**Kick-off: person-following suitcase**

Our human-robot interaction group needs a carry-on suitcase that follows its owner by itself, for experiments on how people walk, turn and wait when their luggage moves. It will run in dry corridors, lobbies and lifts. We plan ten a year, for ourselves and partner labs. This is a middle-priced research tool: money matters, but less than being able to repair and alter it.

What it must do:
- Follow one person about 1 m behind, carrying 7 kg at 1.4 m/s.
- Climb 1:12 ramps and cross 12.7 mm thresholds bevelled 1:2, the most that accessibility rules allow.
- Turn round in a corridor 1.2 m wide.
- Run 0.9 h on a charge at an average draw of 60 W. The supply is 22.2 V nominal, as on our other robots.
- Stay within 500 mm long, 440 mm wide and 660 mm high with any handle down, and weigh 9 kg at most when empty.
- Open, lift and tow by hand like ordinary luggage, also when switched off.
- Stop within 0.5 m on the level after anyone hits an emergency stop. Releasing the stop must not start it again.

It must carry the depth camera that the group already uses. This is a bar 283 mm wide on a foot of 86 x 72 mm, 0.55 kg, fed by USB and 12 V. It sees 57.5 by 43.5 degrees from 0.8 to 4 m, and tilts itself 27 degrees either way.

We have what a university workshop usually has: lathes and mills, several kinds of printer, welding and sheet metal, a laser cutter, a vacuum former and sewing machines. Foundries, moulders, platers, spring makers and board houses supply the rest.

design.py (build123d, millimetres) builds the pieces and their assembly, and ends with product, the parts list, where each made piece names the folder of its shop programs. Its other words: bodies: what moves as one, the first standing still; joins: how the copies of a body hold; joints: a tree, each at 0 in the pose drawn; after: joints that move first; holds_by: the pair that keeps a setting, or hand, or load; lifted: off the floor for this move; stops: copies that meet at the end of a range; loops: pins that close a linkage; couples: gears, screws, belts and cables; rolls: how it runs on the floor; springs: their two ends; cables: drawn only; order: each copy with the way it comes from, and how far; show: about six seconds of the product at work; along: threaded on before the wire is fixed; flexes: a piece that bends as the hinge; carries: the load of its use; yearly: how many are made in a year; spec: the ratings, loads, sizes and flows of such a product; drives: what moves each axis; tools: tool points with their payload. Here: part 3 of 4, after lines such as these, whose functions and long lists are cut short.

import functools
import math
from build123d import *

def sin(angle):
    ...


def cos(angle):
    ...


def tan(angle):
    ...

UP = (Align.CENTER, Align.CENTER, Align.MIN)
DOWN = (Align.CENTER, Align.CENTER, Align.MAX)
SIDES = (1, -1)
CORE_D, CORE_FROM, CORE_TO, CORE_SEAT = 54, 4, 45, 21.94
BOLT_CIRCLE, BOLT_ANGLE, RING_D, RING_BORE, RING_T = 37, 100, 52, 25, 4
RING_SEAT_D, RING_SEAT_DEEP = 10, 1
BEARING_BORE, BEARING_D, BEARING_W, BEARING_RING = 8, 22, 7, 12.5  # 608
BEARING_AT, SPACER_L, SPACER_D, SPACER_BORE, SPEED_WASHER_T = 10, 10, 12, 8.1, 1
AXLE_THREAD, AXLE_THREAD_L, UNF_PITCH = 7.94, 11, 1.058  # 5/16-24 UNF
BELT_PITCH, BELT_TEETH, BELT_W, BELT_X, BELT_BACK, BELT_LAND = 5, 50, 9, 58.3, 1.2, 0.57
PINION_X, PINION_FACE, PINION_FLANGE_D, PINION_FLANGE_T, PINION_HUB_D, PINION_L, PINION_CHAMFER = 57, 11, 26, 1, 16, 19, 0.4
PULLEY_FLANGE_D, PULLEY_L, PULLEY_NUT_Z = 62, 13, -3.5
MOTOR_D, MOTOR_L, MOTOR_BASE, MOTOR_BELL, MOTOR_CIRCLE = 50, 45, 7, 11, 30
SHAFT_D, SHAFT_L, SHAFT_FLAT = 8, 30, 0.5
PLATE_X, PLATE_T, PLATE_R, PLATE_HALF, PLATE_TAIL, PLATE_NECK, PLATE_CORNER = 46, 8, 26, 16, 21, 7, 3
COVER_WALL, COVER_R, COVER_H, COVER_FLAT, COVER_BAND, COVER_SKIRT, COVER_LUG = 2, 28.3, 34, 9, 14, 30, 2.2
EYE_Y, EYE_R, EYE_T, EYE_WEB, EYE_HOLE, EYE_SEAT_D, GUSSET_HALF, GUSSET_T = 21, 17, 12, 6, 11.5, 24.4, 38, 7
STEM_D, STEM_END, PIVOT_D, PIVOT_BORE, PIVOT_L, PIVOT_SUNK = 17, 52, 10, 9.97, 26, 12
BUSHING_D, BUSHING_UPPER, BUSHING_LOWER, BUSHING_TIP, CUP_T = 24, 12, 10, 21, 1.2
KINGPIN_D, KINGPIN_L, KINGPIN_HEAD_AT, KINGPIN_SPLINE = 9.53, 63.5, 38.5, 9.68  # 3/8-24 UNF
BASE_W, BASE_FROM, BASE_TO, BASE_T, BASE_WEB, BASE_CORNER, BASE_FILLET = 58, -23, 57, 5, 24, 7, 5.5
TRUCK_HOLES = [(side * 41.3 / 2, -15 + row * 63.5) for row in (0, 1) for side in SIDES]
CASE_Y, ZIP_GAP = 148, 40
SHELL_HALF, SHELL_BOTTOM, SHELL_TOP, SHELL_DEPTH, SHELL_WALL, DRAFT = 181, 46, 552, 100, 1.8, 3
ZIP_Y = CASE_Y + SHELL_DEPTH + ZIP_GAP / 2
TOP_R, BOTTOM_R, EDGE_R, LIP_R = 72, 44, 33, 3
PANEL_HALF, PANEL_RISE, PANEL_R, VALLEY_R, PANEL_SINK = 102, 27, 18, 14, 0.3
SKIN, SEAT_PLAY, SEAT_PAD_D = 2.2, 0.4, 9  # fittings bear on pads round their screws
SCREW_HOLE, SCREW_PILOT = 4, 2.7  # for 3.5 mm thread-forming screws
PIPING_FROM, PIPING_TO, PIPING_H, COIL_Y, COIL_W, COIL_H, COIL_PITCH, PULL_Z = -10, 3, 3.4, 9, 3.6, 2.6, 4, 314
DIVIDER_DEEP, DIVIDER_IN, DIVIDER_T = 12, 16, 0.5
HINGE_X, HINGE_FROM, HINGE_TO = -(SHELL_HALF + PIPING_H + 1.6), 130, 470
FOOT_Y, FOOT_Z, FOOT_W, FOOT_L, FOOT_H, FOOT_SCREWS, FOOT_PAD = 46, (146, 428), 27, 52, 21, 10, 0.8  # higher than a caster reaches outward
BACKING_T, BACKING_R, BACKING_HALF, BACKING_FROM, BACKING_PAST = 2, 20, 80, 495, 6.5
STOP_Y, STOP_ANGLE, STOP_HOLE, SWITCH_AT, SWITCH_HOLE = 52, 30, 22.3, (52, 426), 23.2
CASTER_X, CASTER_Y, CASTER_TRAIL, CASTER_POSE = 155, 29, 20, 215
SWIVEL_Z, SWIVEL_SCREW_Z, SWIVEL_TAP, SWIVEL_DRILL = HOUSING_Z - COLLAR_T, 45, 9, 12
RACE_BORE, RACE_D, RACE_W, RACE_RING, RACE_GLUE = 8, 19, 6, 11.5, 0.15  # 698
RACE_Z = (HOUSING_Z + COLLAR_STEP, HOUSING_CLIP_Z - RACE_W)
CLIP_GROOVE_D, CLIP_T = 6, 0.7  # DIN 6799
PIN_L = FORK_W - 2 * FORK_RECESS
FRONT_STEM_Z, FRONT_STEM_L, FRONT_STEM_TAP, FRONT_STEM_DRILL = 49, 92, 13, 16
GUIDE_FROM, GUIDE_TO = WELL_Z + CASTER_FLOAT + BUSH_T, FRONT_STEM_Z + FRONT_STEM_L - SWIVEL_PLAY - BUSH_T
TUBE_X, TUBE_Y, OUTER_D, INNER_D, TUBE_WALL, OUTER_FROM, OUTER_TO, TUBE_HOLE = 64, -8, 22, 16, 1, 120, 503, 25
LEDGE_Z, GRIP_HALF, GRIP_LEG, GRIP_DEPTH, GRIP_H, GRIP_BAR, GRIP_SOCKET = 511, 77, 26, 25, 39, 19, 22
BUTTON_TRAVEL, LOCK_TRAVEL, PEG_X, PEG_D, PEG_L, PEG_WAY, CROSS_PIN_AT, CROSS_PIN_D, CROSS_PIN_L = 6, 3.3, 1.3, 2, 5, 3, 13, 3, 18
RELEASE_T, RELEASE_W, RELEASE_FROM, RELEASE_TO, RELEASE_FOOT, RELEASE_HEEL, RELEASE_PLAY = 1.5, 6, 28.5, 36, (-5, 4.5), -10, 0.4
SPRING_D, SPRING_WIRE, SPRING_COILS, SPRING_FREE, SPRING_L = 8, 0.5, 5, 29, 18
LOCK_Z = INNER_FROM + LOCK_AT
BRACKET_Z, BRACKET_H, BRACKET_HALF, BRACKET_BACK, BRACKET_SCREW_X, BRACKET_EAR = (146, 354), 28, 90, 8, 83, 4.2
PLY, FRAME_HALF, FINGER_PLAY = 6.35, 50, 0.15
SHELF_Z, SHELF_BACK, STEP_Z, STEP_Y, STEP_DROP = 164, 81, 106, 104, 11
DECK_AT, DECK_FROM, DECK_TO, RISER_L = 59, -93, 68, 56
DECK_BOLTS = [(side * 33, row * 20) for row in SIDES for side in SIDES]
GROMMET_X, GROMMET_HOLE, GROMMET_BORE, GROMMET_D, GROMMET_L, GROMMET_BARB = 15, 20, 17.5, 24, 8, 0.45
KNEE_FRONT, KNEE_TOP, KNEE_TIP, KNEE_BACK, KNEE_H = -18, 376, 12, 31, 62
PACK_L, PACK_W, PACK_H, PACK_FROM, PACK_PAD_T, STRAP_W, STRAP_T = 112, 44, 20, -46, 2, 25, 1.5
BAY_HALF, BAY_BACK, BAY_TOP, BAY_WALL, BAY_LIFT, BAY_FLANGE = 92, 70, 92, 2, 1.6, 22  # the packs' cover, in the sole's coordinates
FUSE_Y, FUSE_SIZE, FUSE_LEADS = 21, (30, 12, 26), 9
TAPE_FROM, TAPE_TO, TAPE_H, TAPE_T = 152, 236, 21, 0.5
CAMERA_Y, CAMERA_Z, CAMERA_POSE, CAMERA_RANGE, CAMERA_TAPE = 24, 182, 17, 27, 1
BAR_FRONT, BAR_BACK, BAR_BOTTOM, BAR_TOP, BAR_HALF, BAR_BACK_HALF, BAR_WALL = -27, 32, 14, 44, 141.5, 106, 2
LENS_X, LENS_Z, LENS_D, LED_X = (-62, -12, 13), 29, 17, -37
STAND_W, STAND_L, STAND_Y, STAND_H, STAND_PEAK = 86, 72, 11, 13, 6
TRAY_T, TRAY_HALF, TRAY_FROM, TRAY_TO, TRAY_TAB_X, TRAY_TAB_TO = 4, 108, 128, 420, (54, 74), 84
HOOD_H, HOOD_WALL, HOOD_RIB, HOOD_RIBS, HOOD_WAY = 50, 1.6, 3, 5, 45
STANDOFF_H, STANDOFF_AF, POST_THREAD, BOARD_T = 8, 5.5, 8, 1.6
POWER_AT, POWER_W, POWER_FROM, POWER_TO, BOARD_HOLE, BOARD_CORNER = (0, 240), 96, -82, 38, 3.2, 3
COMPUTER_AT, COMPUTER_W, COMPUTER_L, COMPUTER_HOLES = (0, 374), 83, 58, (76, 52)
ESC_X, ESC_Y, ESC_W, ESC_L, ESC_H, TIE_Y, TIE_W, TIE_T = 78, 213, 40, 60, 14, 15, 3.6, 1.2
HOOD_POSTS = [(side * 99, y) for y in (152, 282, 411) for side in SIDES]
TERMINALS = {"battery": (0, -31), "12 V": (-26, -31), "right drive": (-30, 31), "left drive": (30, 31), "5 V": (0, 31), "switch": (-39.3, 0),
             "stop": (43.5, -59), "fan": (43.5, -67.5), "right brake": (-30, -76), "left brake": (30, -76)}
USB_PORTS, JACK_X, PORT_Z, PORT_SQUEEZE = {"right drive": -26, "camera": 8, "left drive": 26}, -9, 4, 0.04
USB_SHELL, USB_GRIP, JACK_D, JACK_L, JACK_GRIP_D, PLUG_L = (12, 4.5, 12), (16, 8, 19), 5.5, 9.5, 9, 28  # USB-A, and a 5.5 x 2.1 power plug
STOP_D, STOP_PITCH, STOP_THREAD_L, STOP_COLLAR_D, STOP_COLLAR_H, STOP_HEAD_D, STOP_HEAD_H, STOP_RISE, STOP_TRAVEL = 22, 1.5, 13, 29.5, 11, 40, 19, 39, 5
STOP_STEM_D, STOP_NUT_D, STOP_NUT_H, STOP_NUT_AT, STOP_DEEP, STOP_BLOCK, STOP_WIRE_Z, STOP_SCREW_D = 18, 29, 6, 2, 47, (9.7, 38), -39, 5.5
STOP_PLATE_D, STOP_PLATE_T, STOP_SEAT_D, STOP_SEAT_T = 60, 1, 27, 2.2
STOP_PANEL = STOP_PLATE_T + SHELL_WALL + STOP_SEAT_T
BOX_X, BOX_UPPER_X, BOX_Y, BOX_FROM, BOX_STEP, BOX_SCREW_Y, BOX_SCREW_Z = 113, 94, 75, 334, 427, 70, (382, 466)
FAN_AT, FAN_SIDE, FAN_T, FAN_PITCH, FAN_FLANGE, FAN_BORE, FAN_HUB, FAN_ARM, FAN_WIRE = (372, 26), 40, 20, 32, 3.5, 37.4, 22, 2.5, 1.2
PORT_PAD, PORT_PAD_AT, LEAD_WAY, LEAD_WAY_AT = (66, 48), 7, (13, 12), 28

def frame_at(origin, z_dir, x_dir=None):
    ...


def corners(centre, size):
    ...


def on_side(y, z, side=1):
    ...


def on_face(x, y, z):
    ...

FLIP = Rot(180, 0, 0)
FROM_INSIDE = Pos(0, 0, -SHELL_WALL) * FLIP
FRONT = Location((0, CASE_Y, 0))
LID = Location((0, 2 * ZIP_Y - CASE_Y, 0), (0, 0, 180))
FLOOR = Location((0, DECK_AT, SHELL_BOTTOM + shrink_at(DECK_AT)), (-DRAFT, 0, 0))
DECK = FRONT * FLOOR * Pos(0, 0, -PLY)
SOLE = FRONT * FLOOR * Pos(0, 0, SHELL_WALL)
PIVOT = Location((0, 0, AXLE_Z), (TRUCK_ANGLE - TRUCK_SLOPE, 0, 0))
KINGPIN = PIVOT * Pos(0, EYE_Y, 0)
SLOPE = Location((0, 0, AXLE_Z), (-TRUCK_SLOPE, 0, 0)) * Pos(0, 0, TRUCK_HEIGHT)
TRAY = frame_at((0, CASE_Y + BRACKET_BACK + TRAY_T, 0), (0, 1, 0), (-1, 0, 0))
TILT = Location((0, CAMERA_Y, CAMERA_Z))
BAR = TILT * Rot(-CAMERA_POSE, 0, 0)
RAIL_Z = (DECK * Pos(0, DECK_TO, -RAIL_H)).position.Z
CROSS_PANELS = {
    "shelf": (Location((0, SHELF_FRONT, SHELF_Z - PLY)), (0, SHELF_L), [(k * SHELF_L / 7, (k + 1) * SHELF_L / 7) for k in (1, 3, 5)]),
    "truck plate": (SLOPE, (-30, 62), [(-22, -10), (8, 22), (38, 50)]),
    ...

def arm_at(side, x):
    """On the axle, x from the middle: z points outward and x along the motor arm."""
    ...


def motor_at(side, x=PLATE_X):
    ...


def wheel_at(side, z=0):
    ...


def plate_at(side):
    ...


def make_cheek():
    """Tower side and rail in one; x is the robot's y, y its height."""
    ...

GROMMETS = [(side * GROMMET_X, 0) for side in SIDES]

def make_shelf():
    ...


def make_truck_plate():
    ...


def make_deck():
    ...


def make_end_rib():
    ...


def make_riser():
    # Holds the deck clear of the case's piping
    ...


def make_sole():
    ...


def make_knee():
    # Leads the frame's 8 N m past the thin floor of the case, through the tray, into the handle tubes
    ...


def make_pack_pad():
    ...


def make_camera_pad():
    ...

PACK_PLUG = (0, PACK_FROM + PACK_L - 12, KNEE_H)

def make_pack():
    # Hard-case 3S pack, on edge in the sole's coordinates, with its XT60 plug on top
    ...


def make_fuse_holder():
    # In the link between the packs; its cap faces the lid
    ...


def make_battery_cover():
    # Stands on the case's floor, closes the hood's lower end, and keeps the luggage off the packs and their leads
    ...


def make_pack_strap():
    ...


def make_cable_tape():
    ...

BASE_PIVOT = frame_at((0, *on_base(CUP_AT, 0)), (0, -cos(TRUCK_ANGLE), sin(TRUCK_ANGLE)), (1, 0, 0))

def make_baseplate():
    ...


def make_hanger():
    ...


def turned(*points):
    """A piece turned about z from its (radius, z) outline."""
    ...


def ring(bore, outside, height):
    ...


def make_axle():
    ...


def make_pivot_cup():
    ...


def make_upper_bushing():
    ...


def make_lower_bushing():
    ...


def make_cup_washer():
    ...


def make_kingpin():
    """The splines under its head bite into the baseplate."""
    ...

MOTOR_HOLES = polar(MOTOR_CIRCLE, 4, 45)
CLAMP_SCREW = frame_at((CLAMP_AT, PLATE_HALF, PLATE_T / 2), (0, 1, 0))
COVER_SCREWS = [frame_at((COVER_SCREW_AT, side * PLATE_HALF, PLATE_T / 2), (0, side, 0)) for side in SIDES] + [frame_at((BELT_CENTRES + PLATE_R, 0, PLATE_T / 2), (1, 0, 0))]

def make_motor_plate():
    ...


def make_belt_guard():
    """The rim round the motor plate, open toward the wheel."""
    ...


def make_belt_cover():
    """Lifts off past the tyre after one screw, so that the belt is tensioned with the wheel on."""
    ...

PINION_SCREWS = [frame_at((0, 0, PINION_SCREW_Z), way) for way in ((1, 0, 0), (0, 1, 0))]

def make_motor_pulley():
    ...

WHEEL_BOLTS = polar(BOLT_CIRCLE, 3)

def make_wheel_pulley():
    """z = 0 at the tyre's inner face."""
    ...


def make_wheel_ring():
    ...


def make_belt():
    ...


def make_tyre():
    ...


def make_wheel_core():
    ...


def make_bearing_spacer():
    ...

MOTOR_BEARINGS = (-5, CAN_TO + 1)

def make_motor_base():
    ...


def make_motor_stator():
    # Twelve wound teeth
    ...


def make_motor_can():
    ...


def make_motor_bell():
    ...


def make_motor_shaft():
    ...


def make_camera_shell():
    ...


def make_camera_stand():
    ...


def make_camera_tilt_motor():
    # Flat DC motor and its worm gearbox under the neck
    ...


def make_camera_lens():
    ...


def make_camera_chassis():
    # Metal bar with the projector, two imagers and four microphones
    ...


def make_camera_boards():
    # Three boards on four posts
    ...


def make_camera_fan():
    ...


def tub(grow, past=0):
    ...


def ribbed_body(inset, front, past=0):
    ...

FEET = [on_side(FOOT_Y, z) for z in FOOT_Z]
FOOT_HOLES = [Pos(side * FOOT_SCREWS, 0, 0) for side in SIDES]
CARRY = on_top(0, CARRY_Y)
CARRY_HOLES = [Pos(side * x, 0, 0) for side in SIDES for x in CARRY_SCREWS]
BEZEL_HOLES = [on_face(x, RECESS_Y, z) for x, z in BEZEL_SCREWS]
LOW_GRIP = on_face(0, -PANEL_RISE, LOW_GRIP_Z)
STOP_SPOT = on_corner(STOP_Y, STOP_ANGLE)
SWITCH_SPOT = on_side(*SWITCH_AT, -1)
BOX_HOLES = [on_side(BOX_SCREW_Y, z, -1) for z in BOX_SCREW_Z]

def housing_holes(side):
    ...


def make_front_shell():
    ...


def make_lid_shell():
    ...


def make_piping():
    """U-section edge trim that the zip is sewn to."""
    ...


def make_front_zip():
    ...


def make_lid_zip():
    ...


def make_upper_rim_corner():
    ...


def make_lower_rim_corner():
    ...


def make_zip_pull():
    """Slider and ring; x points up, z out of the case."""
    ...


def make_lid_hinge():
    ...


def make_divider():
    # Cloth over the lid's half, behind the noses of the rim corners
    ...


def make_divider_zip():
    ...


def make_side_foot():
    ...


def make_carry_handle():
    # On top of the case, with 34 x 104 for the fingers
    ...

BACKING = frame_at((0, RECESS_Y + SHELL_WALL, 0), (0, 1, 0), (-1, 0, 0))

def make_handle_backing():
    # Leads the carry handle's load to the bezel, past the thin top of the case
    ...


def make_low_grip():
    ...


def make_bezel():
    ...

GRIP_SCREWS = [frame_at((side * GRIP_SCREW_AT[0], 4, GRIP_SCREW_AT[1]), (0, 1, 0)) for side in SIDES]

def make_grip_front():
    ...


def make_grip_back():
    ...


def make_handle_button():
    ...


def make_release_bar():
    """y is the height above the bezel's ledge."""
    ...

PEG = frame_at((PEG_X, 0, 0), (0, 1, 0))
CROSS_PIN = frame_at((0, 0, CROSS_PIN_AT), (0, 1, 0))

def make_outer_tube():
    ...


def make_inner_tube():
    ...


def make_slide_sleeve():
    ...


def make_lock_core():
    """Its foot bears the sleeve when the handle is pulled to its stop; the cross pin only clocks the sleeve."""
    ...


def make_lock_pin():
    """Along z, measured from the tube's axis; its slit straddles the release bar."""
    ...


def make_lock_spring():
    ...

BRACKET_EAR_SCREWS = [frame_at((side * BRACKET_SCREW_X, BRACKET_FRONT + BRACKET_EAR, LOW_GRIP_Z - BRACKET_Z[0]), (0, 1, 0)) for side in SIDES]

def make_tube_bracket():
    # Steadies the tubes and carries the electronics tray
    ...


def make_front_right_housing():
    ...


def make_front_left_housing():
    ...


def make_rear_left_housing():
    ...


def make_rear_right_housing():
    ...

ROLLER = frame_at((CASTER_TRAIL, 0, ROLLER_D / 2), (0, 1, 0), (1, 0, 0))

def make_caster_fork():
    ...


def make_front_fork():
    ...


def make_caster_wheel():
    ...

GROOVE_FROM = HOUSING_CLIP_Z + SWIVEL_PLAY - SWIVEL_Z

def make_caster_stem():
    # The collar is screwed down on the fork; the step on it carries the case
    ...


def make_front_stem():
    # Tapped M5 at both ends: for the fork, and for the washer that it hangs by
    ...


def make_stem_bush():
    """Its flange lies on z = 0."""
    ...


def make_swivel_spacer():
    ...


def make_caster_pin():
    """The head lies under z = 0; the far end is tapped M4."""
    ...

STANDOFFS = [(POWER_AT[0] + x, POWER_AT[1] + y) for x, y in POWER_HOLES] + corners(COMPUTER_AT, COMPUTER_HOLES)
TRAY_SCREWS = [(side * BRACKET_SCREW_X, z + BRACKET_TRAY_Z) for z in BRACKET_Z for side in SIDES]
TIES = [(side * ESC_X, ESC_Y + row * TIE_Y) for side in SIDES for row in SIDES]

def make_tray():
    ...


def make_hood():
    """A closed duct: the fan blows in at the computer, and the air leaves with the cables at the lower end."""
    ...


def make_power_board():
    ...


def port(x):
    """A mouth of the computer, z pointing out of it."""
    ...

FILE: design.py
def make_computer():
    """Its USB ports and power jack face -y."""
    with BuildPart() as computer:
        with BuildSketch():
            RectangleRounded(COMPUTER_W, COMPUTER_L, BOARD_CORNER)
            with Locations(*corners((0, 0), COMPUTER_HOLES)):
                Circle(BOARD_HOLE / 2, mode=Mode.SUBTRACT)
        extrude(amount=BOARD_T)
        with Locations((0, 0, BOARD_T)):
            with Locations(*[(x, 8 - COMPUTER_L / 2) for x in USB_PORTS.values()]):
                Box(14, 16, 2 * PORT_Z, align=UP)
            with Locations((JACK_X, 7 - COMPUTER_L / 2)):
                Box(9, 14, 10, align=UP)
            with Locations((0, 8)):  # heat sink and fan
                Box(40, 38, 13, align=UP)
                with Locations((0, 0, 13)):
                    Cylinder(17, 8, align=DOWN, mode=Mode.SUBTRACT)
                    Cylinder(7, 8, align=DOWN)
                    with PolarLocations(11, 7):
                        Box(10, 1, 7, align=DOWN)
        with Locations(*[port(x) for x in USB_PORTS.values()]):  # the sockets' springs squeeze the plugs
            Box(USB_SHELL[0], USB_SHELL[1] - PORT_SQUEEZE, USB_SHELL[2], align=DOWN, mode=Mode.SUBTRACT)
        with Locations(port(JACK_X)):
            Cylinder((JACK_D - PORT_SQUEEZE) / 2, JACK_L, align=DOWN, mode=Mode.SUBTRACT)
    return computer.part


def make_usb_plug():
    with BuildPart() as plug:
        Box(*USB_GRIP, align=UP)
        fillet(plug.edges().filter_by(Axis.Z), 2.4)
        Box(*USB_SHELL, align=DOWN)
        with Locations((0, 0, USB_GRIP[2])):
            Cone(3.2, 2.4, PLUG_L - USB_GRIP[2], align=UP)
    return plug.part


def make_power_plug():
    r, grip = JACK_D / 2, JACK_GRIP_D / 2
    return turned((0, -JACK_L), (r - 0.3, -JACK_L), (r, 0.3 - JACK_L), (r, 0), (grip, 0), (grip, PLUG_L - 9), (3.2, PLUG_L - 9), (2.6, PLUG_L), (0, PLUG_L))


def make_controller():
    """Sleeved board with its bus capacitor; motor leads at -y, supply and USB at +y."""
    with BuildPart() as controller:
        Box(ESC_W, ESC_L, ESC_H, align=UP)
        fillet(controller.edges().filter_by(Axis.Y).group_by(Axis.Z)[-1], 3)
        with Locations(Location((0, 0, ESC_H + 2), (0, 90, 0))):
            Cylinder(6, 30)
    return controller.part


def make_cable_tie():
    with BuildPart() as tie:
        with BuildSketch(Plane.XZ):
            with Locations((0, (ESC_H - TRAY_T) / 2)):
                RectangleRounded(ESC_W + 2 * TIE_T, ESC_H + TRAY_T + 2 * TIE_T, TIE_T)
                Rectangle(ESC_W, ESC_H + TRAY_T, mode=Mode.SUBTRACT)
        extrude(amount=TIE_W / 2, both=True)
        with Locations((0, 0, ESC_H)):
            Box(6, 6, 4.5, align=UP)
    return tie.part


def make_grommet():
    """Nylon snap bush: its flange lies on z = 0, and four slit fingers catch under the panel."""
    r, bore, catch = GROMMET_HOLE / 2 - 0.05, GROMMET_BORE / 2, -SHELL_WALL - 0.1
    blank = turned((bore, 1), (bore + 0.5, 1.5), (GROMMET_D / 2, 1.5), (GROMMET_D / 2, 0), (r, 0), (r, catch), (r + GROMMET_BARB, catch), (r - 0.4, -GROMMET_L), (bore, -GROMMET_L))
    with BuildPart() as bush:
        add(blank)
        with PolarLocations(r, 4, 45):
            Box(5, 1.5, GROMMET_L, align=DOWN, mode=Mode.SUBTRACT)
    return bush.part


def hexagon_standoff(length, threaded):
    with BuildPart() as standoff:
        Cylinder(0.59 * STANDOFF_AF, length, align=UP)
        chamfer(standoff.edges().filter_by(GeomType.CIRCLE), 0.08 * STANDOFF_AF)
        with BuildSketch():
            RegularPolygon(STANDOFF_AF / 2, 6, major_radius=False, rotation=30)
        extrude(amount=length, mode=Mode.INTERSECT)
        with Locations((0, 0, 0), (0, 0, length - threaded)):
            Cylinder(3 / 2, threaded, align=UP, mode=Mode.SUBTRACT)
    return standoff.part


def make_stop_body():
    with BuildPart() as body:
        Cylinder(STOP_COLLAR_D / 2, STOP_COLLAR_H, align=UP)
        fillet(body.edges().group_by(Axis.Z)[-1], 1.2)
        Cylinder(STOP_D / 2, STOP_THREAD_L, align=DOWN)
        with Locations((0, 0, STOP_COLLAR_H)):
            Cylinder(STOP_STEM_D / 2 + 0.15, STOP_TRAVEL + 1, align=DOWN, mode=Mode.SUBTRACT)
    return body.part


def make_stop_head():
    with BuildPart() as head:
        with Locations((0, 0, STOP_RISE)):
            Cylinder(STOP_HEAD_D / 2, STOP_HEAD_H, align=DOWN)
        fillet(head.edges().group_by(Axis.Z)[-1], STOP_HEAD_H / 2)
        fillet(head.edges().group_by(Axis.Z)[0], 1.5)
        with Locations((0, 0, STOP_COLLAR_H - 1)):
            Cylinder(STOP_STEM_D / 2, STOP_RISE - STOP_COLLAR_H - 2, align=UP)
    return head.part


def make_stop_nut():
    with BuildPart() as nut:
        with Locations((0, 0, -STOP_NUT_AT)):
            Cylinder(STOP_NUT_D / 2, STOP_NUT_H, align=DOWN)
            with PolarLocations(STOP_NUT_D / 2, 12):
                Cylinder(0.05 * STOP_NUT_D, STOP_NUT_H, align=DOWN, mode=Mode.SUBTRACT)
            Cylinder(STOP_D / 2, STOP_NUT_H, align=DOWN, mode=Mode.SUBTRACT)
    return nut.part


def make_stop_contacts():
    """The coupling and one contact block; the wires go in at its ends, under sunk screws."""
    with BuildPart() as contacts:
        with Locations((0, 0, -STOP_THREAD_L)):
            Box(STOP_COLLAR_D, STOP_COLLAR_D, 6, align=DOWN)
            fillet(contacts.edges().filter_by(Axis.Z), 2)
            Box(*STOP_BLOCK, STOP_DEEP - STOP_THREAD_L, align=DOWN)
        with Locations(*[(0, side * STOP_BLOCK[1] / 2, STOP_WIRE_Z) for side in SIDES]):
            Box(4.5, 12, 4.5, mode=Mode.SUBTRACT)
        with Locations(*[(0, side * (STOP_BLOCK[1] / 2 - 5), -STOP_DEEP) for side in SIDES]):
            Cylinder(STOP_SCREW_D / 2 + 0.5, 6, mode=Mode.SUBTRACT)
            with Locations((0, 0, 1)):
                Cylinder(STOP_SCREW_D / 2, 2.4, align=UP)
                Box(STOP_SCREW_D, 1, 1.6, mode=Mode.SUBTRACT)
    return contacts.part


def make_stop_plate():
    """The button's yellow ground; it levels the shell's corner outside."""
    case = STOP_SPOT.inverse() * tub(0)
    with BuildPart() as plate:
        with Locations((0, 0, STOP_PLATE_T)):
            Cylinder(STOP_PLATE_D / 2, STOP_PLATE_D / 4, align=DOWN)
        chamfer(plate.edges().group_by(Axis.Z)[-1], 0.3)
        add(case, mode=Mode.SUBTRACT)
        Cylinder(STOP_HOLE / 2, STOP_PLATE_D, mode=Mode.SUBTRACT)
    return plate.part


def make_stop_seat():
    """Levels the corner inside, for the nut."""
    room = STOP_SPOT.inverse() * tub(-SHELL_WALL, 1)
    with BuildPart() as seat:
        with Locations((0, 0, -SHELL_WALL - STOP_SEAT_T)):
            Cylinder(STOP_SEAT_D / 2, 2 * STOP_SEAT_T, align=UP)
        add(room, mode=Mode.INTERSECT)
        Cylinder(STOP_HOLE / 2, STOP_SEAT_D, mode=Mode.SUBTRACT)
    return seat.part


# The fan's outlet face, in the front shell's coordinates: z points into the box, x up
FAN = frame_at((-BOX_X - HOOD_WALL, BRACKET_BACK + TRAY_T + FAN_AT[1], FAN_AT[0]), (-1, 0, 0), (0, 0, 1))
FAN_HOLES = [Pos(side * FAN_PITCH / 2, side * FAN_PITCH / 2) for side in SIDES]


def make_switch_box():
    """Open toward the shell. It covers the backs of both switches, and joins the intake holes to the fan and the hood."""
    room, far, top = ribbed_body(SHELL_WALL + SEAT_PLAY, True), -SHELL_HALF - 10, SHELL_TOP + 10
    outline = [(far, BOX_FROM), (-BOX_X, BOX_FROM), (-BOX_X, BOX_STEP), (-BOX_UPPER_X, BOX_STEP + BOX_X - BOX_UPPER_X), (-BOX_UPPER_X, top), (far, top)]
    through = BOX_X + HOOD_WALL - TRAY_HALF - SEAT_PLAY
    with BuildPart() as box:
        for inset, mode in ((0, Mode.ADD), (HOOD_WALL, Mode.SUBTRACT)):
            with BuildSketch(Plane.XZ.offset(inset - BOX_Y)) as back:
                Polygon(*outline, align=None)
                fillet(back.vertices().sort_by_distance(outline[1])[0], 5)
                if inset:
                    offset(amount=-inset)
            extrude(amount=BOX_Y + 2 * PANEL_RISE, mode=mode)
        add(room, mode=Mode.INTERSECT)
        with Locations(*[hole * FROM_INSIDE for hole in BOX_HOLES]):
            Cylinder(4.2, 10, align=UP)
            Cylinder(SCREW_PILOT / 2, 8.8, align=UP, mode=Mode.SUBTRACT)
        with BuildSketch(Plane(FAN)):  # a pad meets the hood
            with Locations((PORT_PAD_AT, 0)):
                RectangleRounded(*PORT_PAD, 3)
        extrude(amount=-through)
        with BuildSketch(Plane(FAN)):
            Circle(FAN_BORE / 2 - 0.5)
            with Locations((LEAD_WAY_AT, 0)):
                RectangleRounded(*LEAD_WAY, 2)
            with Locations(*FAN_HOLES):
                Circle(3.4 / 2)
        extrude(amount=-through, mode=Mode.SUBTRACT)
        with Locations(*[FAN * hole * Pos(0, 0, -HOOD_WALL) for hole in FAN_HOLES]):
            Cylinder(3.2, through, align=DOWN, mode=Mode.SUBTRACT)
    return box.part


def make_fan_frame():
    """It blows toward -z; the leads leave at -y."""
    reach = (FAN_BORE - FAN_HUB + 3) / 2
    with BuildPart() as frame:
        with BuildSketch(Plane.XY, Plane.XY.offset(FAN_T - FAN_FLANGE)):
            RectangleRounded(FAN_SIDE, FAN_SIDE, 0.42 * (FAN_SIDE - FAN_PITCH))
            with GridLocations(FAN_PITCH, FAN_PITCH, 2, 2):
                Circle(3.5 / 2, mode=Mode.SUBTRACT)
        extrude(amount=FAN_FLANGE)
        Cylinder(FAN_SIDE / 2 - 0.2, FAN_T, align=UP)
        Cylinder(FAN_BORE / 2, FAN_T, align=UP, mode=Mode.SUBTRACT)
        Cylinder(FAN_HUB / 2, FAN_ARM, align=UP)
        with PolarLocations(FAN_HUB / 2 - 1 + reach / 2, 3, -90):
            Box(reach, 2 * FAN_WIRE + 1.4, FAN_ARM, align=UP)
        with Locations((0, 1 - FAN_HUB / 2 - FAN_SIDE / 2, FAN_WIRE / 2)):
            Box(2 * FAN_WIRE + 0.1, FAN_SIDE, FAN_WIRE + 0.1, mode=Mode.SUBTRACT)
    return frame.part


def make_fan_rotor():
    low, high = FAN_ARM + 0.4, FAN_T - 0.5
    tip = FAN_BORE / 2 - 0.58
    with BuildPart() as blade:
        for r, lean in ((FAN_HUB / 2 - 0.6, 48), (tip + 2, 28)):
            half = 0.47 * (high - low - 0.8) / sin(lean)
            with BuildSketch(Plane((r, 0, (low + high) / 2), (0, cos(lean), sin(lean)), (1, 0, 0))):
                with BuildLine():
                    ThreePointArc((-half, 0), (0, 0.14 * half + 0.77), (half, 0))
                    ThreePointArc((half, 0), (0, 0.14 * half), (-half, 0))
                make_face()
        loft()
        with Locations((0, 0, low)):
            Cylinder(tip, high - low, align=UP, mode=Mode.INTERSECT)
    with BuildPart() as rotor:
        with Locations((0, 0, low)):
            Cylinder(FAN_HUB / 2, high - low, align=UP)
        fillet(rotor.edges().group_by(Axis.Z)[-1], 0.04 * FAN_HUB)
        with PolarLocations(0, 7):
            add(blade.part)
    return rotor.part


def make_main_switch():
    with BuildPart() as switch:
        Cylinder(13, 2.5, align=UP)
        fillet(switch.edges().group_by(Axis.Z)[-1], 1.2)
        with Locations(Location((0, 0, 2), (10, 0, 0))):
            Cylinder(9, 5)
        Cylinder(11.5, 16, align=DOWN)
        with Locations(*[(side * 11.2, 0, -SHELL_WALL) for side in SIDES]):  # snap wings
            Box(1.8, 5, 3, align=DOWN)
        with Locations(*[(0, side * 5, -16) for side in SIDES]):
            Box(6.3, 0.8, 9, align=DOWN)
    return switch.part


# ---------------------------------------------------------------- fasteners

def screw(d, length, head_d, head_h, key=0, point=False):
    """A domed head above z = 0, with a hexagon socket or a cross recess."""
    with BuildPart() as piece:
        with BuildSketch(Plane.XZ):
            with BuildLine():
                tip = [(0.1 * d, -length), (d / 2, 0.8 * d - length)] if point else [(0.38 * d, -length), (d / 2, 0.12 * d - length)]
                rim, top = (0.15, 0.21) if key else (0.45, 0.3)
                Polyline((top * head_d, head_h), (0, head_h), (0, -length), *tip, (d / 2, 0), (head_d / 2, 0), (head_d / 2, rim * head_h))
                SagittaArc((head_d / 2, rim * head_h), (top * head_d, head_h), -0.035 * head_d)
            make_face()
        revolve(axis=Axis.Z)
        with BuildSketch(Plane.XY.offset(head_h)):
            if key:
                RegularPolygon(key / 2, 6, major_radius=False)
            else:
                Rectangle(0.5 * head_d, 0.11 * head_d)
                Rectangle(0.11 * head_d, 0.5 * head_d)
        extrude(amount=-0.55 * head_h, mode=Mode.SUBTRACT)
    return piece.part


def button_screw(d, length):
    return screw(d, length, 1.9 * d, 0.55 * d, {3: 2, 4: 2.5, 5: 3}[d])


def pan_screw(d, length):
    return screw(d, length, *{3: (5.6, 2.4), 5: (9.5, 3.7)}[d])


def tapping_screw(d, length):
    return screw(d, length, 1.89 * d, 0.83 * d, point=True)


def make_thumb_screw():
    with BuildPart() as piece:
        with Locations((0, 0, 5)):
            Cylinder(6, 2.5, align=UP)
            chamfer(piece.edges().filter_by(GeomType.CIRCLE), 0.3)
        Cylinder(3, 5, align=UP)
        Cylinder(1.5, 8, align=DOWN)
        chamfer(piece.edges().sort_by(Axis.Z)[0], 0.3)
    return piece.part


def make_set_screw():
    with BuildPart() as piece:
        Cylinder(2, 4, align=DOWN)
        chamfer(piece.edges().sort_by(Axis.Z)[0], 0.48)
        with BuildSketch():
            RegularPolygon(1, 6, major_radius=False)
        extrude(amount=-2, mode=Mode.SUBTRACT)
    return piece.part


def hexagon_nut(d, flats, height, collar=0):
    with BuildPart() as nut:
        with BuildSketch():
            RegularPolygon(flats / 2, 6, major_radius=False)
        extrude(amount=height)
        if collar:
            with Locations((0, 0, height)):
                Cone(0.47 * flats, 0.4 * flats, collar, align=UP)
        Cylinder(d / 2, height + collar, align=UP, mode=Mode.SUBTRACT)
    return nut.part


def make_clip():
    with BuildPart() as clip:
        with BuildSketch():
            Circle(6)
            Circle(CLIP_GROOVE_D / 2, mode=Mode.SUBTRACT)
            Polygon((0, 0), (1.5, -2.6), (7, -4.4), (7, 4.4), (1.5, 2.6), align=None, mode=Mode.SUBTRACT)
        extrude(amount=CLIP_T)
    return clip.part


def dowel(d, length):
    return turned((0, 0), (0.42 * d, 0), (d / 2, 0.12 * d), (d / 2, length - 0.12 * d), (0.42 * d, length), (0, length))


def spring_pin(d, length):
    with BuildPart() as pin:
        Cylinder(d / 2, length)
        chamfer(pin.edges().filter_by(GeomType.CIRCLE), 0.1 * d)
        Cylinder(0.3 * d, length, mode=Mode.SUBTRACT)
        Box(0.12 * d, d, length, align=(Align.CENTER, Align.MAX, Align.CENTER), mode=Mode.SUBTRACT)
    return pin.part


# ---------------------------------------------------------------- places

CASTER_NAMES = ["front right", "front left", "rear left", "rear right"]
CASTER_MOUNTS = [(half, side) for half in (FRONT, LID) for side in SIDES]
SWIVELS = [Location((half * Pos(side * CASTER_X, CASTER_Y)).position, (0, 0, CASTER_POSE)) for half, side in CASTER_MOUNTS]
ALL_FEET = [FRONT * foot for foot in FEET] + [LID * on_side(FOOT_Y, z, -1) for z in FOOT_Z]
LOCKS = [FRONT * Location((side * TUBE_X, TUBE_Y, LOCK_Z), (0, 0, 90 - 90 * side)) for side in SIDES]
RACES = [swivel * Pos(0, 0, z) for swivel in SWIVELS[2:] for z in RACE_Z]
GRIP = FRONT * Pos(0, TUBE_Y, LEDGE_Z)
BASEPLATE = SLOPE * Rot(0, 180, 0)
STOP = FRONT * STOP_SPOT * Location((0, 0, STOP_PLATE_T), (0, 0, -90))
SWITCH = FRONT * SWITCH_SPOT
COMPUTER = TRAY * Pos(*COMPUTER_AT, STANDOFF_H)
FUSE = SOLE * Pos(0, FUSE_Y, PLY)
UPPER_CORNERS = [FRONT * frame_at((side * (SHELL_HALF - TOP_R), SHELL_DEPTH, SHELL_TOP - TOP_R), (0, 1, 0), way) for side, way in zip(SIDES, ((0, 0, 1), (-1, 0, 0)))]
LOWER_CORNERS = [FRONT * frame_at((side * (SHELL_HALF - BOTTOM_R), SHELL_DEPTH, SHELL_BOTTOM + BOTTOM_R), (0, 1, 0), way) for side, way in zip(SIDES, ((1, 0, 0), (0, 0, -1)))]
BEARINGS = [wheel_at(side, BEARING_AT + k * (BEARING_W + SPACER_L)) for side in SIDES for k in (0, 1)]
BEARING_STACK = BEARING_AT + 2 * BEARING_W + SPACER_L
PACKS = [SOLE * Pos(side * (FRAME_HALF + PACK_PAD_T + PACK_H / 2), 0) for side in SIDES]
UPRIGHTS = [frame_at((x, 0, 0), (1, 0, 0), (0, 1, 0)) for x in (FRAME_HALF - PLY, -FRAME_HALF)]
BEHIND_BACKING = FROM_INSIDE * Pos(0, 0, BACKING_T)

if __name__ == "__main__":
    cheek, washer_m5, nut_m5, cup_washer = make_cheek(), ring(5.3, 10, 1), hexagon_nut(5, 8, 4.7, 1.5), make_cup_washer()
    motor_plate, belt_cover, belt, motor_pulley, wheel_pulley = make_motor_plate(), make_belt_cover(), make_belt(), make_motor_pulley(), make_wheel_pulley()

    motor_base, motor_stator, motor_can, motor_bell, motor_shaft = make_motor_base(), make_motor_stator(), make_motor_can(), make_motor_bell(), make_motor_shaft()
    tyre, wheel_core, wheel_ring, bearing_spacer, motor_bearing = make_tyre(), make_wheel_core(), make_wheel_ring(), make_bearing_spacer(), ring(SHAFT_D, 16, 5)
    inner_ring, outer_ring = ring(BEARING_BORE, BEARING_RING, BEARING_W), ring(BEARING_RING + 0.1, BEARING_D, BEARING_W)
    speed_washer, axle_nut, set_screw, wheel_bolt = ring(SPACER_BORE, SPACER_D, SPEED_WASHER_T), hexagon_nut(AXLE_THREAD, 12.7, 6, 2), make_set_screw(), pan_screw(5, 60)
    truck_screw, deck_bolt, clamp_screw, motor_screw, guard_screw = button_screw(5, 20), button_screw(5, 30), button_screw(4, 30), button_screw(4, 14), button_screw(3, 6)
    short_screw, long_screw, cover_screw, pin_screw, board_screw = tapping_screw(3.5, 9.5), tapping_screw(3.5, 13), button_screw(3, 8), button_screw(4, 8), pan_screw(3, 5)
    fork, caster_wheel, caster_stem, caster_pin, clip = make_caster_fork(), make_caster_wheel(), make_caster_stem(), make_caster_pin(), make_clip()
    stem_screw, large_washer, side_foot, piping, grommet = button_screw(5, 12), ring(5.3, 15, 1), make_side_foot(), make_piping(), make_grommet()
    outer_tube, inner_tube, slide_sleeve, tube_bracket, lock_core = make_outer_tube(), make_inner_tube(), make_slide_sleeve(), make_tube_bracket(), make_lock_core()
    lock_pin, lock_spring, lock_peg, cross_pin = make_lock_pin(), make_lock_spring(), spring_pin(PEG_D, PEG_L), spring_pin(CROSS_PIN_D, CROSS_PIN_L)
    knee, pack, pack_pad, pack_strap, belt_guard, lens = make_knee(), make_pack(), make_pack_pad(), make_pack_strap(), make_belt_guard(), make_camera_lens()
    inner_race, outer_race, pin_washer = ring(RACE_BORE, RACE_RING, RACE_W), ring(RACE_RING + 0.1, RACE_D, RACE_W), ring(4.3, 12, 1)
    standoff, hood_post, tray_screw = hexagon_standoff(STANDOFF_H, STANDOFF_H / 2), hexagon_standoff(HOOD_H, POST_THREAD), pan_screw(3, 8)
    controller, cable_tie, swivel_spacer, usb_plug, thumb_screw = make_controller(), make_cable_tie(), make_swivel_spacer(), make_usb_plug(), make_thumb_screw()
    front_fork, front_stem, stem_bush, nut_m3 = make_front_fork(), make_front_stem(), make_stem_bush(), hexagon_nut(3, 5.5, 2.4)
    upper_rim_corner, lower_rim_corner = make_upper_rim_corner(), make_lower_rim_corner()
    assembly = Compound(children=[
        *[place * cheek for place in UPRIGHTS],  # Cheek
        CROSS_PANELS["shelf"][0] * make_shelf(),  # Shelf-1
        CROSS_PANELS["truck plate"][0] * make_truck_plate(),  # Truck plate-1
        CROSS_PANELS["deck"][0] * make_deck(),  # Deck-1
        CROSS_PANELS["end rib"][0] * make_end_rib(),  # End rib-1
        DECK * make_riser(),  # Riser-1
        SOLE * make_sole(),  # Sole-1
        *[place * knee for place in UPRIGHTS],  # Knee
        *[SOLE * frame_at((side * FRAME_HALF, 0, KNEE_H - PACK_W / 2), (side, 0, 0), (0, 0, 1)) * pack_pad for side in SIDES],  # Pack pad
        *[place * pack for place in PACKS],  # Battery pack
        *[place * Pos(-side * (PLY + PACK_PAD_T) / 2, 0, KNEE_H) * pack_strap for side, place in zip(SIDES, PACKS)],  # Pack strap
        FUSE * make_fuse_holder(),  # Fuse holder-1
        make_battery_cover(),  # Battery cover-1
        Location((0, (TAPE_FROM + TAPE_TO) / 2, RAIL_Z + TAPE_H)) * make_cable_tape(),  # Cable tape-1
        *[DECK * Pos(x, y, -PLY - 1) * FLIP * deck_bolt for x, y in DECK_BOLTS],  # Deck bolt
        *[SOLE * Pos(x, y, PLY) * large_washer for x, y in DECK_BOLTS],  # Large washer
        BASEPLATE * make_baseplate(),  # Baseplate-1
        *[BASEPLATE * Pos(x, y, BASE_T) * truck_screw for x, y in TRUCK_HOLES],  # Truck screw
        *[SLOPE * Pos(x, y, PLY) * washer_m5 for x, y in TRUCK_HOLES],  # Washer
        *[DECK * Pos(x, y, -PLY - 1) * washer_m5 for x, y in DECK_BOLTS],  # Washer
        *[SLOPE * Pos(x, y, PLY + 1) * nut_m5 for x, y in TRUCK_HOLES],  # Lock nut
        *[SOLE * Pos(x, y, PLY + 1) * nut_m5 for x, y in DECK_BOLTS],  # Lock nut
        BASEPLATE * BASE_PIVOT * make_pivot_cup(),  # Pivot cup-1
        KINGPIN * Pos(0, 0, KINGPIN_HEAD_AT) * make_kingpin(),  # Kingpin-1
        KINGPIN * Pos(0, 0, EYE_WEB / 2) * make_upper_bushing(),  # Upper bushing-1
        KINGPIN * FLIP * Pos(0, 0, EYE_WEB / 2) * make_lower_bushing(),  # Lower bushing-1
        KINGPIN * Pos(0, 0, EYE_WEB / 2 + BUSHING_UPPER) * cup_washer,  # Cup washer-1
        KINGPIN * FLIP * Pos(0, 0, EYE_WEB / 2 + BUSHING_LOWER) * cup_washer,  # Cup washer-2
        KINGPIN * FLIP * Pos(0, 0, EYE_WEB / 2 + BUSHING_LOWER + CUP_T) * hexagon_nut(KINGPIN_D, 14.3, 7, 2.2),  # Kingpin nut-1
        PIVOT * make_hanger(),  # Hanger-1
        PIVOT * frame_at((0, STEM_END - PIVOT_SUNK, 0), (0, 1, 0)) * dowel(PIVOT_D, PIVOT_L),  # Pivot pin-1
        arm_at(1, 0) * make_axle(),  # Axle-1
        *[plate_at(side) * motor_plate for side in SIDES],  # Motor plate
        *[plate_at(side) * CLAMP_SCREW * clamp_screw for side in SIDES],  # Clamp screw
        *[motor_at(side) * motor_base for side in SIDES],  # Motor base
        *[motor_at(side) * motor_stator for side in SIDES],  # Motor stator
        *[motor_at(side) * Pos(0, 0, z) * motor_bearing for side in SIDES for z in MOTOR_BEARINGS],  # Motor bearing
        *[motor_at(side) * motor_can for side in SIDES],  # Motor can
        *[motor_at(side) * motor_bell for side in SIDES],  # Motor bell
        *[motor_at(side) * motor_shaft for side in SIDES],  # Motor shaft
        *[motor_at(side) * Pos(x, y, PLATE_T) * motor_screw for side in SIDES for x, y in MOTOR_HOLES],  # Motor screw
        *[motor_at(side, PINION_X) * motor_pulley for side in SIDES],  # Motor pulley
        *[motor_at(side, PINION_X) * hole * Pos(0, 0, SHAFT_D / 2 - flat + 4) * set_screw for side in SIDES for hole, flat in zip(PINION_SCREWS, (SHAFT_FLAT, 0))],  # Set screw
        *[arm_at(side, BELT_X) * belt for side in SIDES],  # Belt
        *[arm_at(side, PLATE_X) * belt_guard for side in SIDES],  # Belt guard
        *[arm_at(side, PLATE_X) * hole * Pos(0, 0, COVER_WALL) * guard_screw for side in SIDES for hole in COVER_SCREWS[:2]],  # Guard screw
        *[arm_at(side, PLATE_X) * belt_cover for side in SIDES],  # Belt cover
        *[arm_at(side, PLATE_X) * COVER_SCREWS[2] * Pos(0, 0, 2 * COVER_WALL) * cover_screw for side in SIDES],  # Cover screw
        *[wheel_at(side) * tyre for side in SIDES],  # Tyre
        *[wheel_at(side) * wheel_core for side in SIDES],  # Wheel core
        *[wheel_at(side) * wheel_pulley for side in SIDES],  # Wheel pulley
        *[wheel_at(side, CORE_TO) * wheel_ring for side in SIDES],  # Wheel ring
        *[wheel_at(side, CORE_TO + RING_T - RING_SEAT_DEEP) * Pos(x, y) * wheel_bolt for side in SIDES for x, y in WHEEL_BOLTS],  # Wheel bolt
        *[wheel_at(side, PULLEY_NUT_Z) * Pos(x, y) * FLIP * nut_m5 for side in SIDES for x, y in WHEEL_BOLTS],  # Lock nut
        *[place * inner_ring for place in BEARINGS],  # Bearing inner ring
        *[place * outer_ring for place in BEARINGS],  # Bearing outer ring
        *[wheel_at(side, BEARING_AT + BEARING_W) * bearing_spacer for side in SIDES],  # Bearing spacer
        *[wheel_at(side, z) * speed_washer for side in SIDES for z in (BEARING_AT - SPEED_WASHER_T, BEARING_STACK)],  # Speed washer
        *[wheel_at(side, BEARING_STACK + SPEED_WASHER_T) * axle_nut for side in SIDES],  # Axle nut
        Location((0, CAMERA_Y + STAND_Y, SHELF_Z)) * make_camera_pad(),  # Camera pad-1
        TILT * make_camera_stand(),  # Camera stand-1
        TILT * make_camera_tilt_motor(),  # Camera tilt motor-1
        BAR * make_camera_shell(),  # Camera shell-1
        BAR * on_face(LENS_X[0], BAR_FRONT + BAR_WALL, LENS_Z) * lens,  # Projector window-1
        *[BAR * on_face(x, BAR_FRONT + BAR_WALL, LENS_Z) * lens for x in LENS_X[1:]],  # Camera lens
        BAR * make_camera_chassis(),  # Camera chassis-1
        BAR * Pos(0, 11, BAR_BOTTOM + BAR_WALL) * make_camera_boards(),  # Camera boards-1
        BAR * Pos(98, 10, BAR_BOTTOM + BAR_WALL) * make_camera_fan(),  # Camera fan-1
        FRONT * make_front_shell(),  # Front shell-1
        LID * make_lid_shell(),  # Lid shell-1
        *[half * piping for half in (FRONT, LID)],  # Piping
        FRONT * make_front_zip(),  # Front zip tape-1
        LID * make_lid_zip(),  # Lid zip tape-1
        frame_at((SHELL_HALF + COIL_H, ZIP_Y + COIL_Y, PULL_Z), (1, 0, 0), (0, 0, 1)) * make_zip_pull(),  # Zip pull-1
        frame_at((-SHELL_HALF - PIPING_H, ZIP_Y, (HINGE_FROM + HINGE_TO) / 2), (-1, 0, 0), (0, 0, 1)) * make_lid_hinge(),  # Lid hinge-1
        LID * on_face(0, SHELL_DEPTH - DIVIDER_DEEP, 0) * make_divider(),  # Divider-1
        LID * make_divider_zip(),  # Divider zip-1
        *[place * upper_rim_corner for place in UPPER_CORNERS],  # Upper rim corner
        *[place * lower_rim_corner for place in LOWER_CORNERS],  # Lower rim corner
        *[foot * side_foot for foot in ALL_FEET],  # Side foot
        *[foot * hole * FROM_INSIDE * short_screw for foot in ALL_FEET for hole in FOOT_HOLES],  # Short screw
        FRONT * make_front_right_housing(),  # Front right housing-1
        FRONT * make_front_left_housing(),  # Front left housing-1
        LID * make_rear_left_housing(),  # Rear left housing-1
        LID * make_rear_right_housing(),  # Rear right housing-1
        *[place * inner_race for place in RACES],  # Swivel inner ring
        *[place * outer_race for place in RACES],  # Swivel outer ring
        *[place * Pos(0, 0, RACE_W) * swivel_spacer for place in RACES[::2]],  # Swivel spacer
        *[half * hole * FROM_INSIDE * long_screw for half, side in CASTER_MOUNTS for hole in housing_holes(side)],  # Long screw
        *[swivel * place * stem_bush for swivel in SWIVELS[:2] for place in (Pos(0, 0, GUIDE_FROM) * FLIP, Pos(0, 0, GUIDE_TO))],  # Stem bush
        *[swivel * front_fork for swivel in SWIVELS[:2]],  # Front fork
        *[swivel * Pos(0, 0, FRONT_STEM_Z) * front_stem for swivel in SWIVELS[:2]],  # Front stem
        *[swivel * fork for swivel in SWIVELS[2:]],  # Caster fork
        *[swivel * Pos(0, 0, SWIVEL_Z) * caster_stem for swivel in SWIVELS[2:]],  # Caster stem
        *[swivel * Pos(0, 0, SWIVEL_SCREW_Z) * FLIP * stem_screw for swivel in SWIVELS],  # Stem screw
        *[swivel * Pos(0, 0, FRONT_STEM_Z + FRONT_STEM_L) * washer_m5 for swivel in SWIVELS[:2]],  # Washer
        *[swivel * Pos(0, 0, FRONT_STEM_Z + FRONT_STEM_L + 1) * stem_screw for swivel in SWIVELS[:2]],  # Stem screw
        *[LID * Location((side * CASTER_X, CASTER_Y, SWIVEL_Z + GROOVE_FROM), (0, 0, 90 - 90 * side)) * clip for side in SIDES],  # Stem clip
        *[swivel * ROLLER * caster_wheel for swivel in SWIVELS],  # Caster wheel
        *[swivel * ROLLER * FLIP * Pos(0, 0, -PIN_L / 2) * caster_pin for swivel in SWIVELS],  # Caster pin
        *[swivel * ROLLER * FLIP * Pos(0, 0, PIN_L / 2) * pin_washer for swivel in SWIVELS],  # Pin washer
        *[swivel * ROLLER * FLIP * Pos(0, 0, PIN_L / 2 + 1) * pin_screw for swivel in SWIVELS],  # Pin screw
        FRONT * CARRY * make_carry_handle(),  # Carry handle-1
        FRONT * BACKING * make_handle_backing(),  # Handle backing-1
        *[FRONT * CARRY * hole * BEHIND_BACKING * long_screw for hole in CARRY_HOLES],  # Long screw
        FRONT * LOW_GRIP * make_low_grip(),  # Low grip-1
        *[FRONT * Pos(0, 0, z) * tube_bracket for z in BRACKET_Z],  # Tube bracket
        *[FRONT * Pos(0, 0, BRACKET_Z[0]) * hole * long_screw for hole in BRACKET_EAR_SCREWS],  # Long screw
        FRONT * make_bezel(),  # Bezel-1
        *[FRONT * hole * BEHIND_BACKING * long_screw for hole in BEZEL_HOLES],  # Long screw
        *[lock * outer_tube for lock in LOCKS],  # Outer tube
        *[lock * inner_tube for lock in LOCKS],  # Inner tube
        *[lock * slide_sleeve for lock in LOCKS],  # Slide sleeve
        *[lock * lock_core for lock in LOCKS],  # Lock core
        *[lock * CROSS_PIN * cross_pin for lock in LOCKS],  # Cross pin
        *[lock * Pos(0, 0, RELEASE_HEEL - SPRING_L) * lock_spring for lock in LOCKS],  # Lock spring
        *[lock * Rot(0, 90, 0) * lock_pin for lock in LOCKS],  # Lock pin
        *[lock * PEG * lock_peg for lock in LOCKS],  # Lock peg
        GRIP * on_face(0, RELEASE_T / 2, 0) * make_release_bar(),  # Release bar-1
        GRIP * make_handle_button(),  # Handle button-1
        GRIP * make_grip_front(),  # Grip front-1
        GRIP * make_grip_back(),  # Grip back-1
        *[GRIP * hole * long_screw for hole in GRIP_SCREWS],  # Long screw
        *[FRONT * FLOOR * Pos(x, y, SHELL_WALL) * grommet for x, y in GROMMETS],  # Grommet
        STOP * make_stop_body(),  # Stop button body-1
        STOP * make_stop_head(),  # Stop button head-1
        STOP * Pos(0, 0, STOP_NUT_AT - STOP_PANEL) * make_stop_nut(),  # Stop button nut-1
        STOP * make_stop_contacts(),  # Stop button contacts-1
        FRONT * STOP_SPOT * make_stop_plate(),  # Stop plate-1
        FRONT * STOP_SPOT * make_stop_seat(),  # Stop seat-1
        SWITCH * make_main_switch(),  # Main switch-1
        FRONT * make_switch_box(),  # Switch box-1
        *[FRONT * hole * short_screw for hole in BOX_HOLES],  # Short screw
        FRONT * FAN * Rot(0, 0, 90) * make_fan_frame(),  # Fan frame-1
        FRONT * FAN * make_fan_rotor(),  # Fan rotor-1
        *[FRONT * FAN * hole * Pos(0, 0, -HOOD_WALL) * FLIP * tray_screw for hole in FAN_HOLES],  # Fan screw
        *[FRONT * FAN * hole * Location((0, 0, FAN_FLANGE), (0, 0, 15)) * nut_m3 for hole in FAN_HOLES],  # Fan nut
        TRAY * Pos(0, 0, -TRAY_T) * make_tray(),  # Tray-1
        *[TRAY * Pos(x, y) * long_screw for x, y in TRAY_SCREWS],  # Long screw
        *[TRAY * Pos(x, y) * standoff for x, y in STANDOFFS],  # Standoff
        *[TRAY * Pos(x, y) * hood_post for x, y in HOOD_POSTS],  # Hood post
        *[TRAY * Pos(x, y, -TRAY_T) * FLIP * tray_screw for x, y in STANDOFFS + HOOD_POSTS],  # Standoff screw
        TRAY * Pos(*POWER_AT, STANDOFF_H) * make_power_board(),  # Power board-1
        COMPUTER * make_computer(),  # Computer-1
        *[COMPUTER * port(x) * usb_plug for x in USB_PORTS.values()],  # USB plug
        COMPUTER * port(JACK_X) * make_power_plug(),  # Power plug-1
        *[TRAY * Pos(x, y, STANDOFF_H + BOARD_T) * board_screw for x, y in STANDOFFS],  # Board screw
        *[TRAY * Pos(-side * ESC_X, ESC_Y) * controller for side in SIDES],  # Motor controller
        *[TRAY * Pos(x, y) * cable_tie for x, y in TIES],  # Cable tie
        TRAY * make_hood(),  # Hood-1
        *[TRAY * Pos(x, y, HOOD_H + HOOD_WALL) * board_screw for x, y in HOOD_POSTS[2:]],  # Board screw
        *[TRAY * Pos(x, y, HOOD_H + HOOD_WALL + BAY_WALL) * thumb_screw for x, y in HOOD_POSTS[:2]],  # Thumb screw
    ])


# ---------------------------------------------------------------- cables

def spot(place, *point):
    return (place * Pos(*point)).position


def cable(d, colour, points, moving=0):
    """Straight runs between the points, joined by bends of a little over three diameters; the first `moving` ends ride on the truck."""
    points = [Vector(point) for point in points]
    ways = [(b - a).normalized() for a, b in zip(points, points[1:])]
    through = [(points[0], ways[0])]
    for corner, arrive, leave in zip(points[1:], ways, ways[1:]):
        reach = 3.3 * d * tan(arrive.get_angle(leave) / 2)
        through += [(corner - arrive * reach, arrive), (corner + leave * reach, leave)]
    through.append((points[-1], ways[-1]))
    return {"d": d, "finish": colour + " rubber", "through": [["truck" if k < moving else "frame", rounded(point), rounded(way)] for k, (point, way) in enumerate(through)]}


def rounded(vector):
    return [round(v, 3) + 0.0 for v in vector]


def into_case(side, column, row):
    """Down the tower, along under the deck and up through a grommet."""
    x, y, z = side * (GROMMET_X + 3.9 * column), CASE_Y + DECK_AT + 2.2 * row, RAIL_Z + 4.2 - 2.2 * row
    return [(x, 100 - 2.2 * row, z), (x, y, z), (x, y, 76 + 3 * row)]


def motor_lead(side, k, colour):
    column, row = (k - 1, -1) if k < 3 else (1, 1)
    x, angle, end, height = side * (24 + 3.6 * k), 13 * k - 88, -side * (ESC_X - 9 + 6 * k), 6 + 4 * k
    centre, outward = motor_at(side, PLATE_X - MOTOR_BASE / 2 - 0.5).position, Vector(0, cos(angle), sin(angle))
    down = into_case(side, column, row)
    return cable(3, colour, [centre + outward * MOTOR_D / 2, centre + outward * (MOTOR_D / 2 + 13 - k), (x, 27, 66 + k), (x, 32, 108), (x, down[0][1], 108),
                             (x, down[0][1], 88), (*down[0][:2], 56), *down, spot(TRAY, -down[0][0], 104, height), spot(TRAY, -down[0][0], TRAY_FROM + 13, height),
                             spot(TRAY, end, TRAY_FROM + 13, height), spot(TRAY, end, ESC_Y - ESC_L / 2, ESC_H / 2)], 3)


def on_tray(*points):
    return [spot(TRAY, *point) for point in points]


def from_terminal(name, height, across=0, along=0):
    x, y = POWER_AT[0] + TERMINALS[name][0] + across, POWER_AT[1] + TERMINALS[name][1] + along
    return on_tray((x, y, STANDOFF_H + BOARD_T), (x, y, height))


def from_port(x):
    return [spot(COMPUTER * port(x), 0, 0, PLUG_L + reach) for reach in (0, 13)]


def camera_lead(side, inside):
    down = into_case(side, 0, 1)
    start = spot(TILT, side * 2, STAND_Y + STAND_L / 2 - 1, -10)
    return cable(3.2, "black", [start, (start.X, down[0][1], start.Z), (start.X, down[0][1], 135), (*down[0][:2], 95), *down, *inside])


def from_pack(side, pole, height):
    """Up from the plus (-1, in front) or the minus (1) pole of a pack's plug."""
    return [spot(PACKS[side < 0] * Pos(PACK_PLUG), 0, 3.6 * pole, z) for z in (8, height)]


def pack_leads(side, colour):
    """The near pack's plus and the far pack's minus go to the board; their other poles meet at the fuse."""
    board, link = from_terminal("battery", 34, -2.5 * side)[::-1], from_pack(side, side, 24)
    fuse = [spot(FUSE, side * FUSE_LEADS, 0, z) for z in (KNEE_H + 24 - PLY, FUSE_SIZE[2])]
    return [cable(3.2, colour, [*from_pack(side, -side, 21), (board[0].X, board[0].Y, TRAY_FROM - 11), *board]), cable(3.2, "blue", link + fuse)]


def controller_leads(side, name):
    """Supply, brake and USB; side is that of the tray."""
    top, x = ESC_Y + ESC_L / 2, side * (ESC_X + 10)
    supply = [cable(3.2, colour, [*from_terminal(f"{name} drive", high, side * pin), *on_tray(*[(side * (ESC_X - 10 + 1.6 * pin), top - 5, z) for z in (high, ESC_H)])])
              for colour, pin, high in (("red", -2.5, 29), ("black", 2.5, 33))]
    brake = cable(5, "grey", [*from_terminal(f"{name} brake", 36), *on_tray(*[(side * (ESC_X - 10), top - ESC_L + 6, z) for z in (36, ESC_H)])])
    return [*supply, brake, cable(3, "black", [*from_port(USB_PORTS[f"{name} drive"]), *on_tray((x, top + 40, ESC_H / 2), (x, top, ESC_H / 2))])]


def into_box(x, along, high, reach):
    """Up the hood at x and through the way beside the fan, `reach` into the switch box."""
    y, z = FAN_AT[0] + LEAD_WAY_AT + along, FAN_AT[1] + high
    return on_tray((x, y, z), (BOX_X + HOOD_WALL + reach, y, z))


def switch_wire(pole):
    x, tab = 56 - 2 * pole, [spot(SWITCH, 0, 5 * pole, z) for z in (-39, -25)]
    return cable(3.2, "red", [*from_terminal("switch", 44, along=2.85 * pole), *on_tray((x, 330, 44)), *into_box(x, 1.5 + 2 * pole, 3, 10 - 2 * pole), *tab])


def stop_wire(end):
    x, way = 51.5 - end, into_box(51.5 - end, 2.5 + end, -3.5, 7 - end)
    terminal = [spot(STOP, 0, end * (STOP_BLOCK[1] / 2 + reach), STOP_WIRE_Z) for reach in (10, -6)]
    return cable(1.6, "yellow", [*from_terminal("stop", 22, along=end), *on_tray((x, 195, 22)), *way, (way[1].X, way[1].Y, BOX_STEP + 8),
                                 (terminal[0].X, way[1].Y, BOX_STEP + 32), *terminal])


def fan_wire(pole):
    x, y, high = 55, -1.5 + pole * FAN_WIRE, 22 + 1.5 * pole
    return cable(FAN_WIRE, "black" if pole > 0 else "red", [*from_terminal("fan", high, along=1.27 * pole), *on_tray((x, 185, high)), *into_box(x, -2.5, y, 1),
                                                            spot(FRONT * FAN, FAN_SIDE / 2, y, 1)])


def cables():
    runs = [motor_lead(side, k, colour) for side in SIDES for k, colour in enumerate(("yellow", "red", "black", "grey"))]
    runs += pack_leads(1, "red") + pack_leads(-1, "black") + controller_leads(-1, "right") + controller_leads(1, "left")
    runs.append(camera_lead(1, [*on_tray((-GROMMET_X, 106, 23), (-GROMMET_X, 140, 34), (-GROMMET_X, 185, 34)), *from_terminal("12 V", 34)[::-1]]))
    x = USB_PORTS["camera"]
    runs.append(camera_lead(-1, [*on_tray((x, 108, 23), (x, 138, 26), (x, 160, 39), (x, 278, 39)), *from_port(x)[::-1]]))
    runs.append(cable(4, "black", [*from_terminal("5 V", 32), *from_port(JACK_X)[::-1]]))
    runs += [wire(pole) for wire in (switch_wire, stop_wire, fan_wire) for pole in SIDES]
    return runs


# ---------------------------------------------------------------- product

def copies(name, *numbers):
    return [f"{name}-{number}" for number in numbers]


def nth(name, k, count=1, skip=0):
    """The k-th set of `count` copies."""
    return copies(name, *range(skip + k * count + 1, skip + (k + 1) * count + 1))


def ones(k, *names):
    return [f"{name}-{k + 1}" for name in names]


def axis(place, way=1):
    return rounded(Plane(place).z_dir * way)


def put(names, way=None, travel=20):
    names = [names] if isinstance(names, str) else names
    return {"put": names, "from": rounded(way), "travel": travel} if way else {"put": names}


def group(name, steps, way, travel):
    return [{"group": name, "steps": steps}, put("@" + name, way, travel)]


def made(name, material, finish, **more):
    return {name: {"folder": name.lower().replace(" ", "_"), "material": material, "finish": finish, **more}}


def bought(name, material, finish, grams, **more):
    return {"bought": name, "material": material, "finish": finish, "grams": grams, **more}


def thread(male, d, pitch, start, end):
    return {"male": male, "d": d, "pitch": pitch, "from": rounded(start), "to": rounded(end)}


def tapped(d, pitch, place, start, end):
    return thread(False, d, pitch, spot(place, 0, 0, start), spot(place, 0, 0, end))
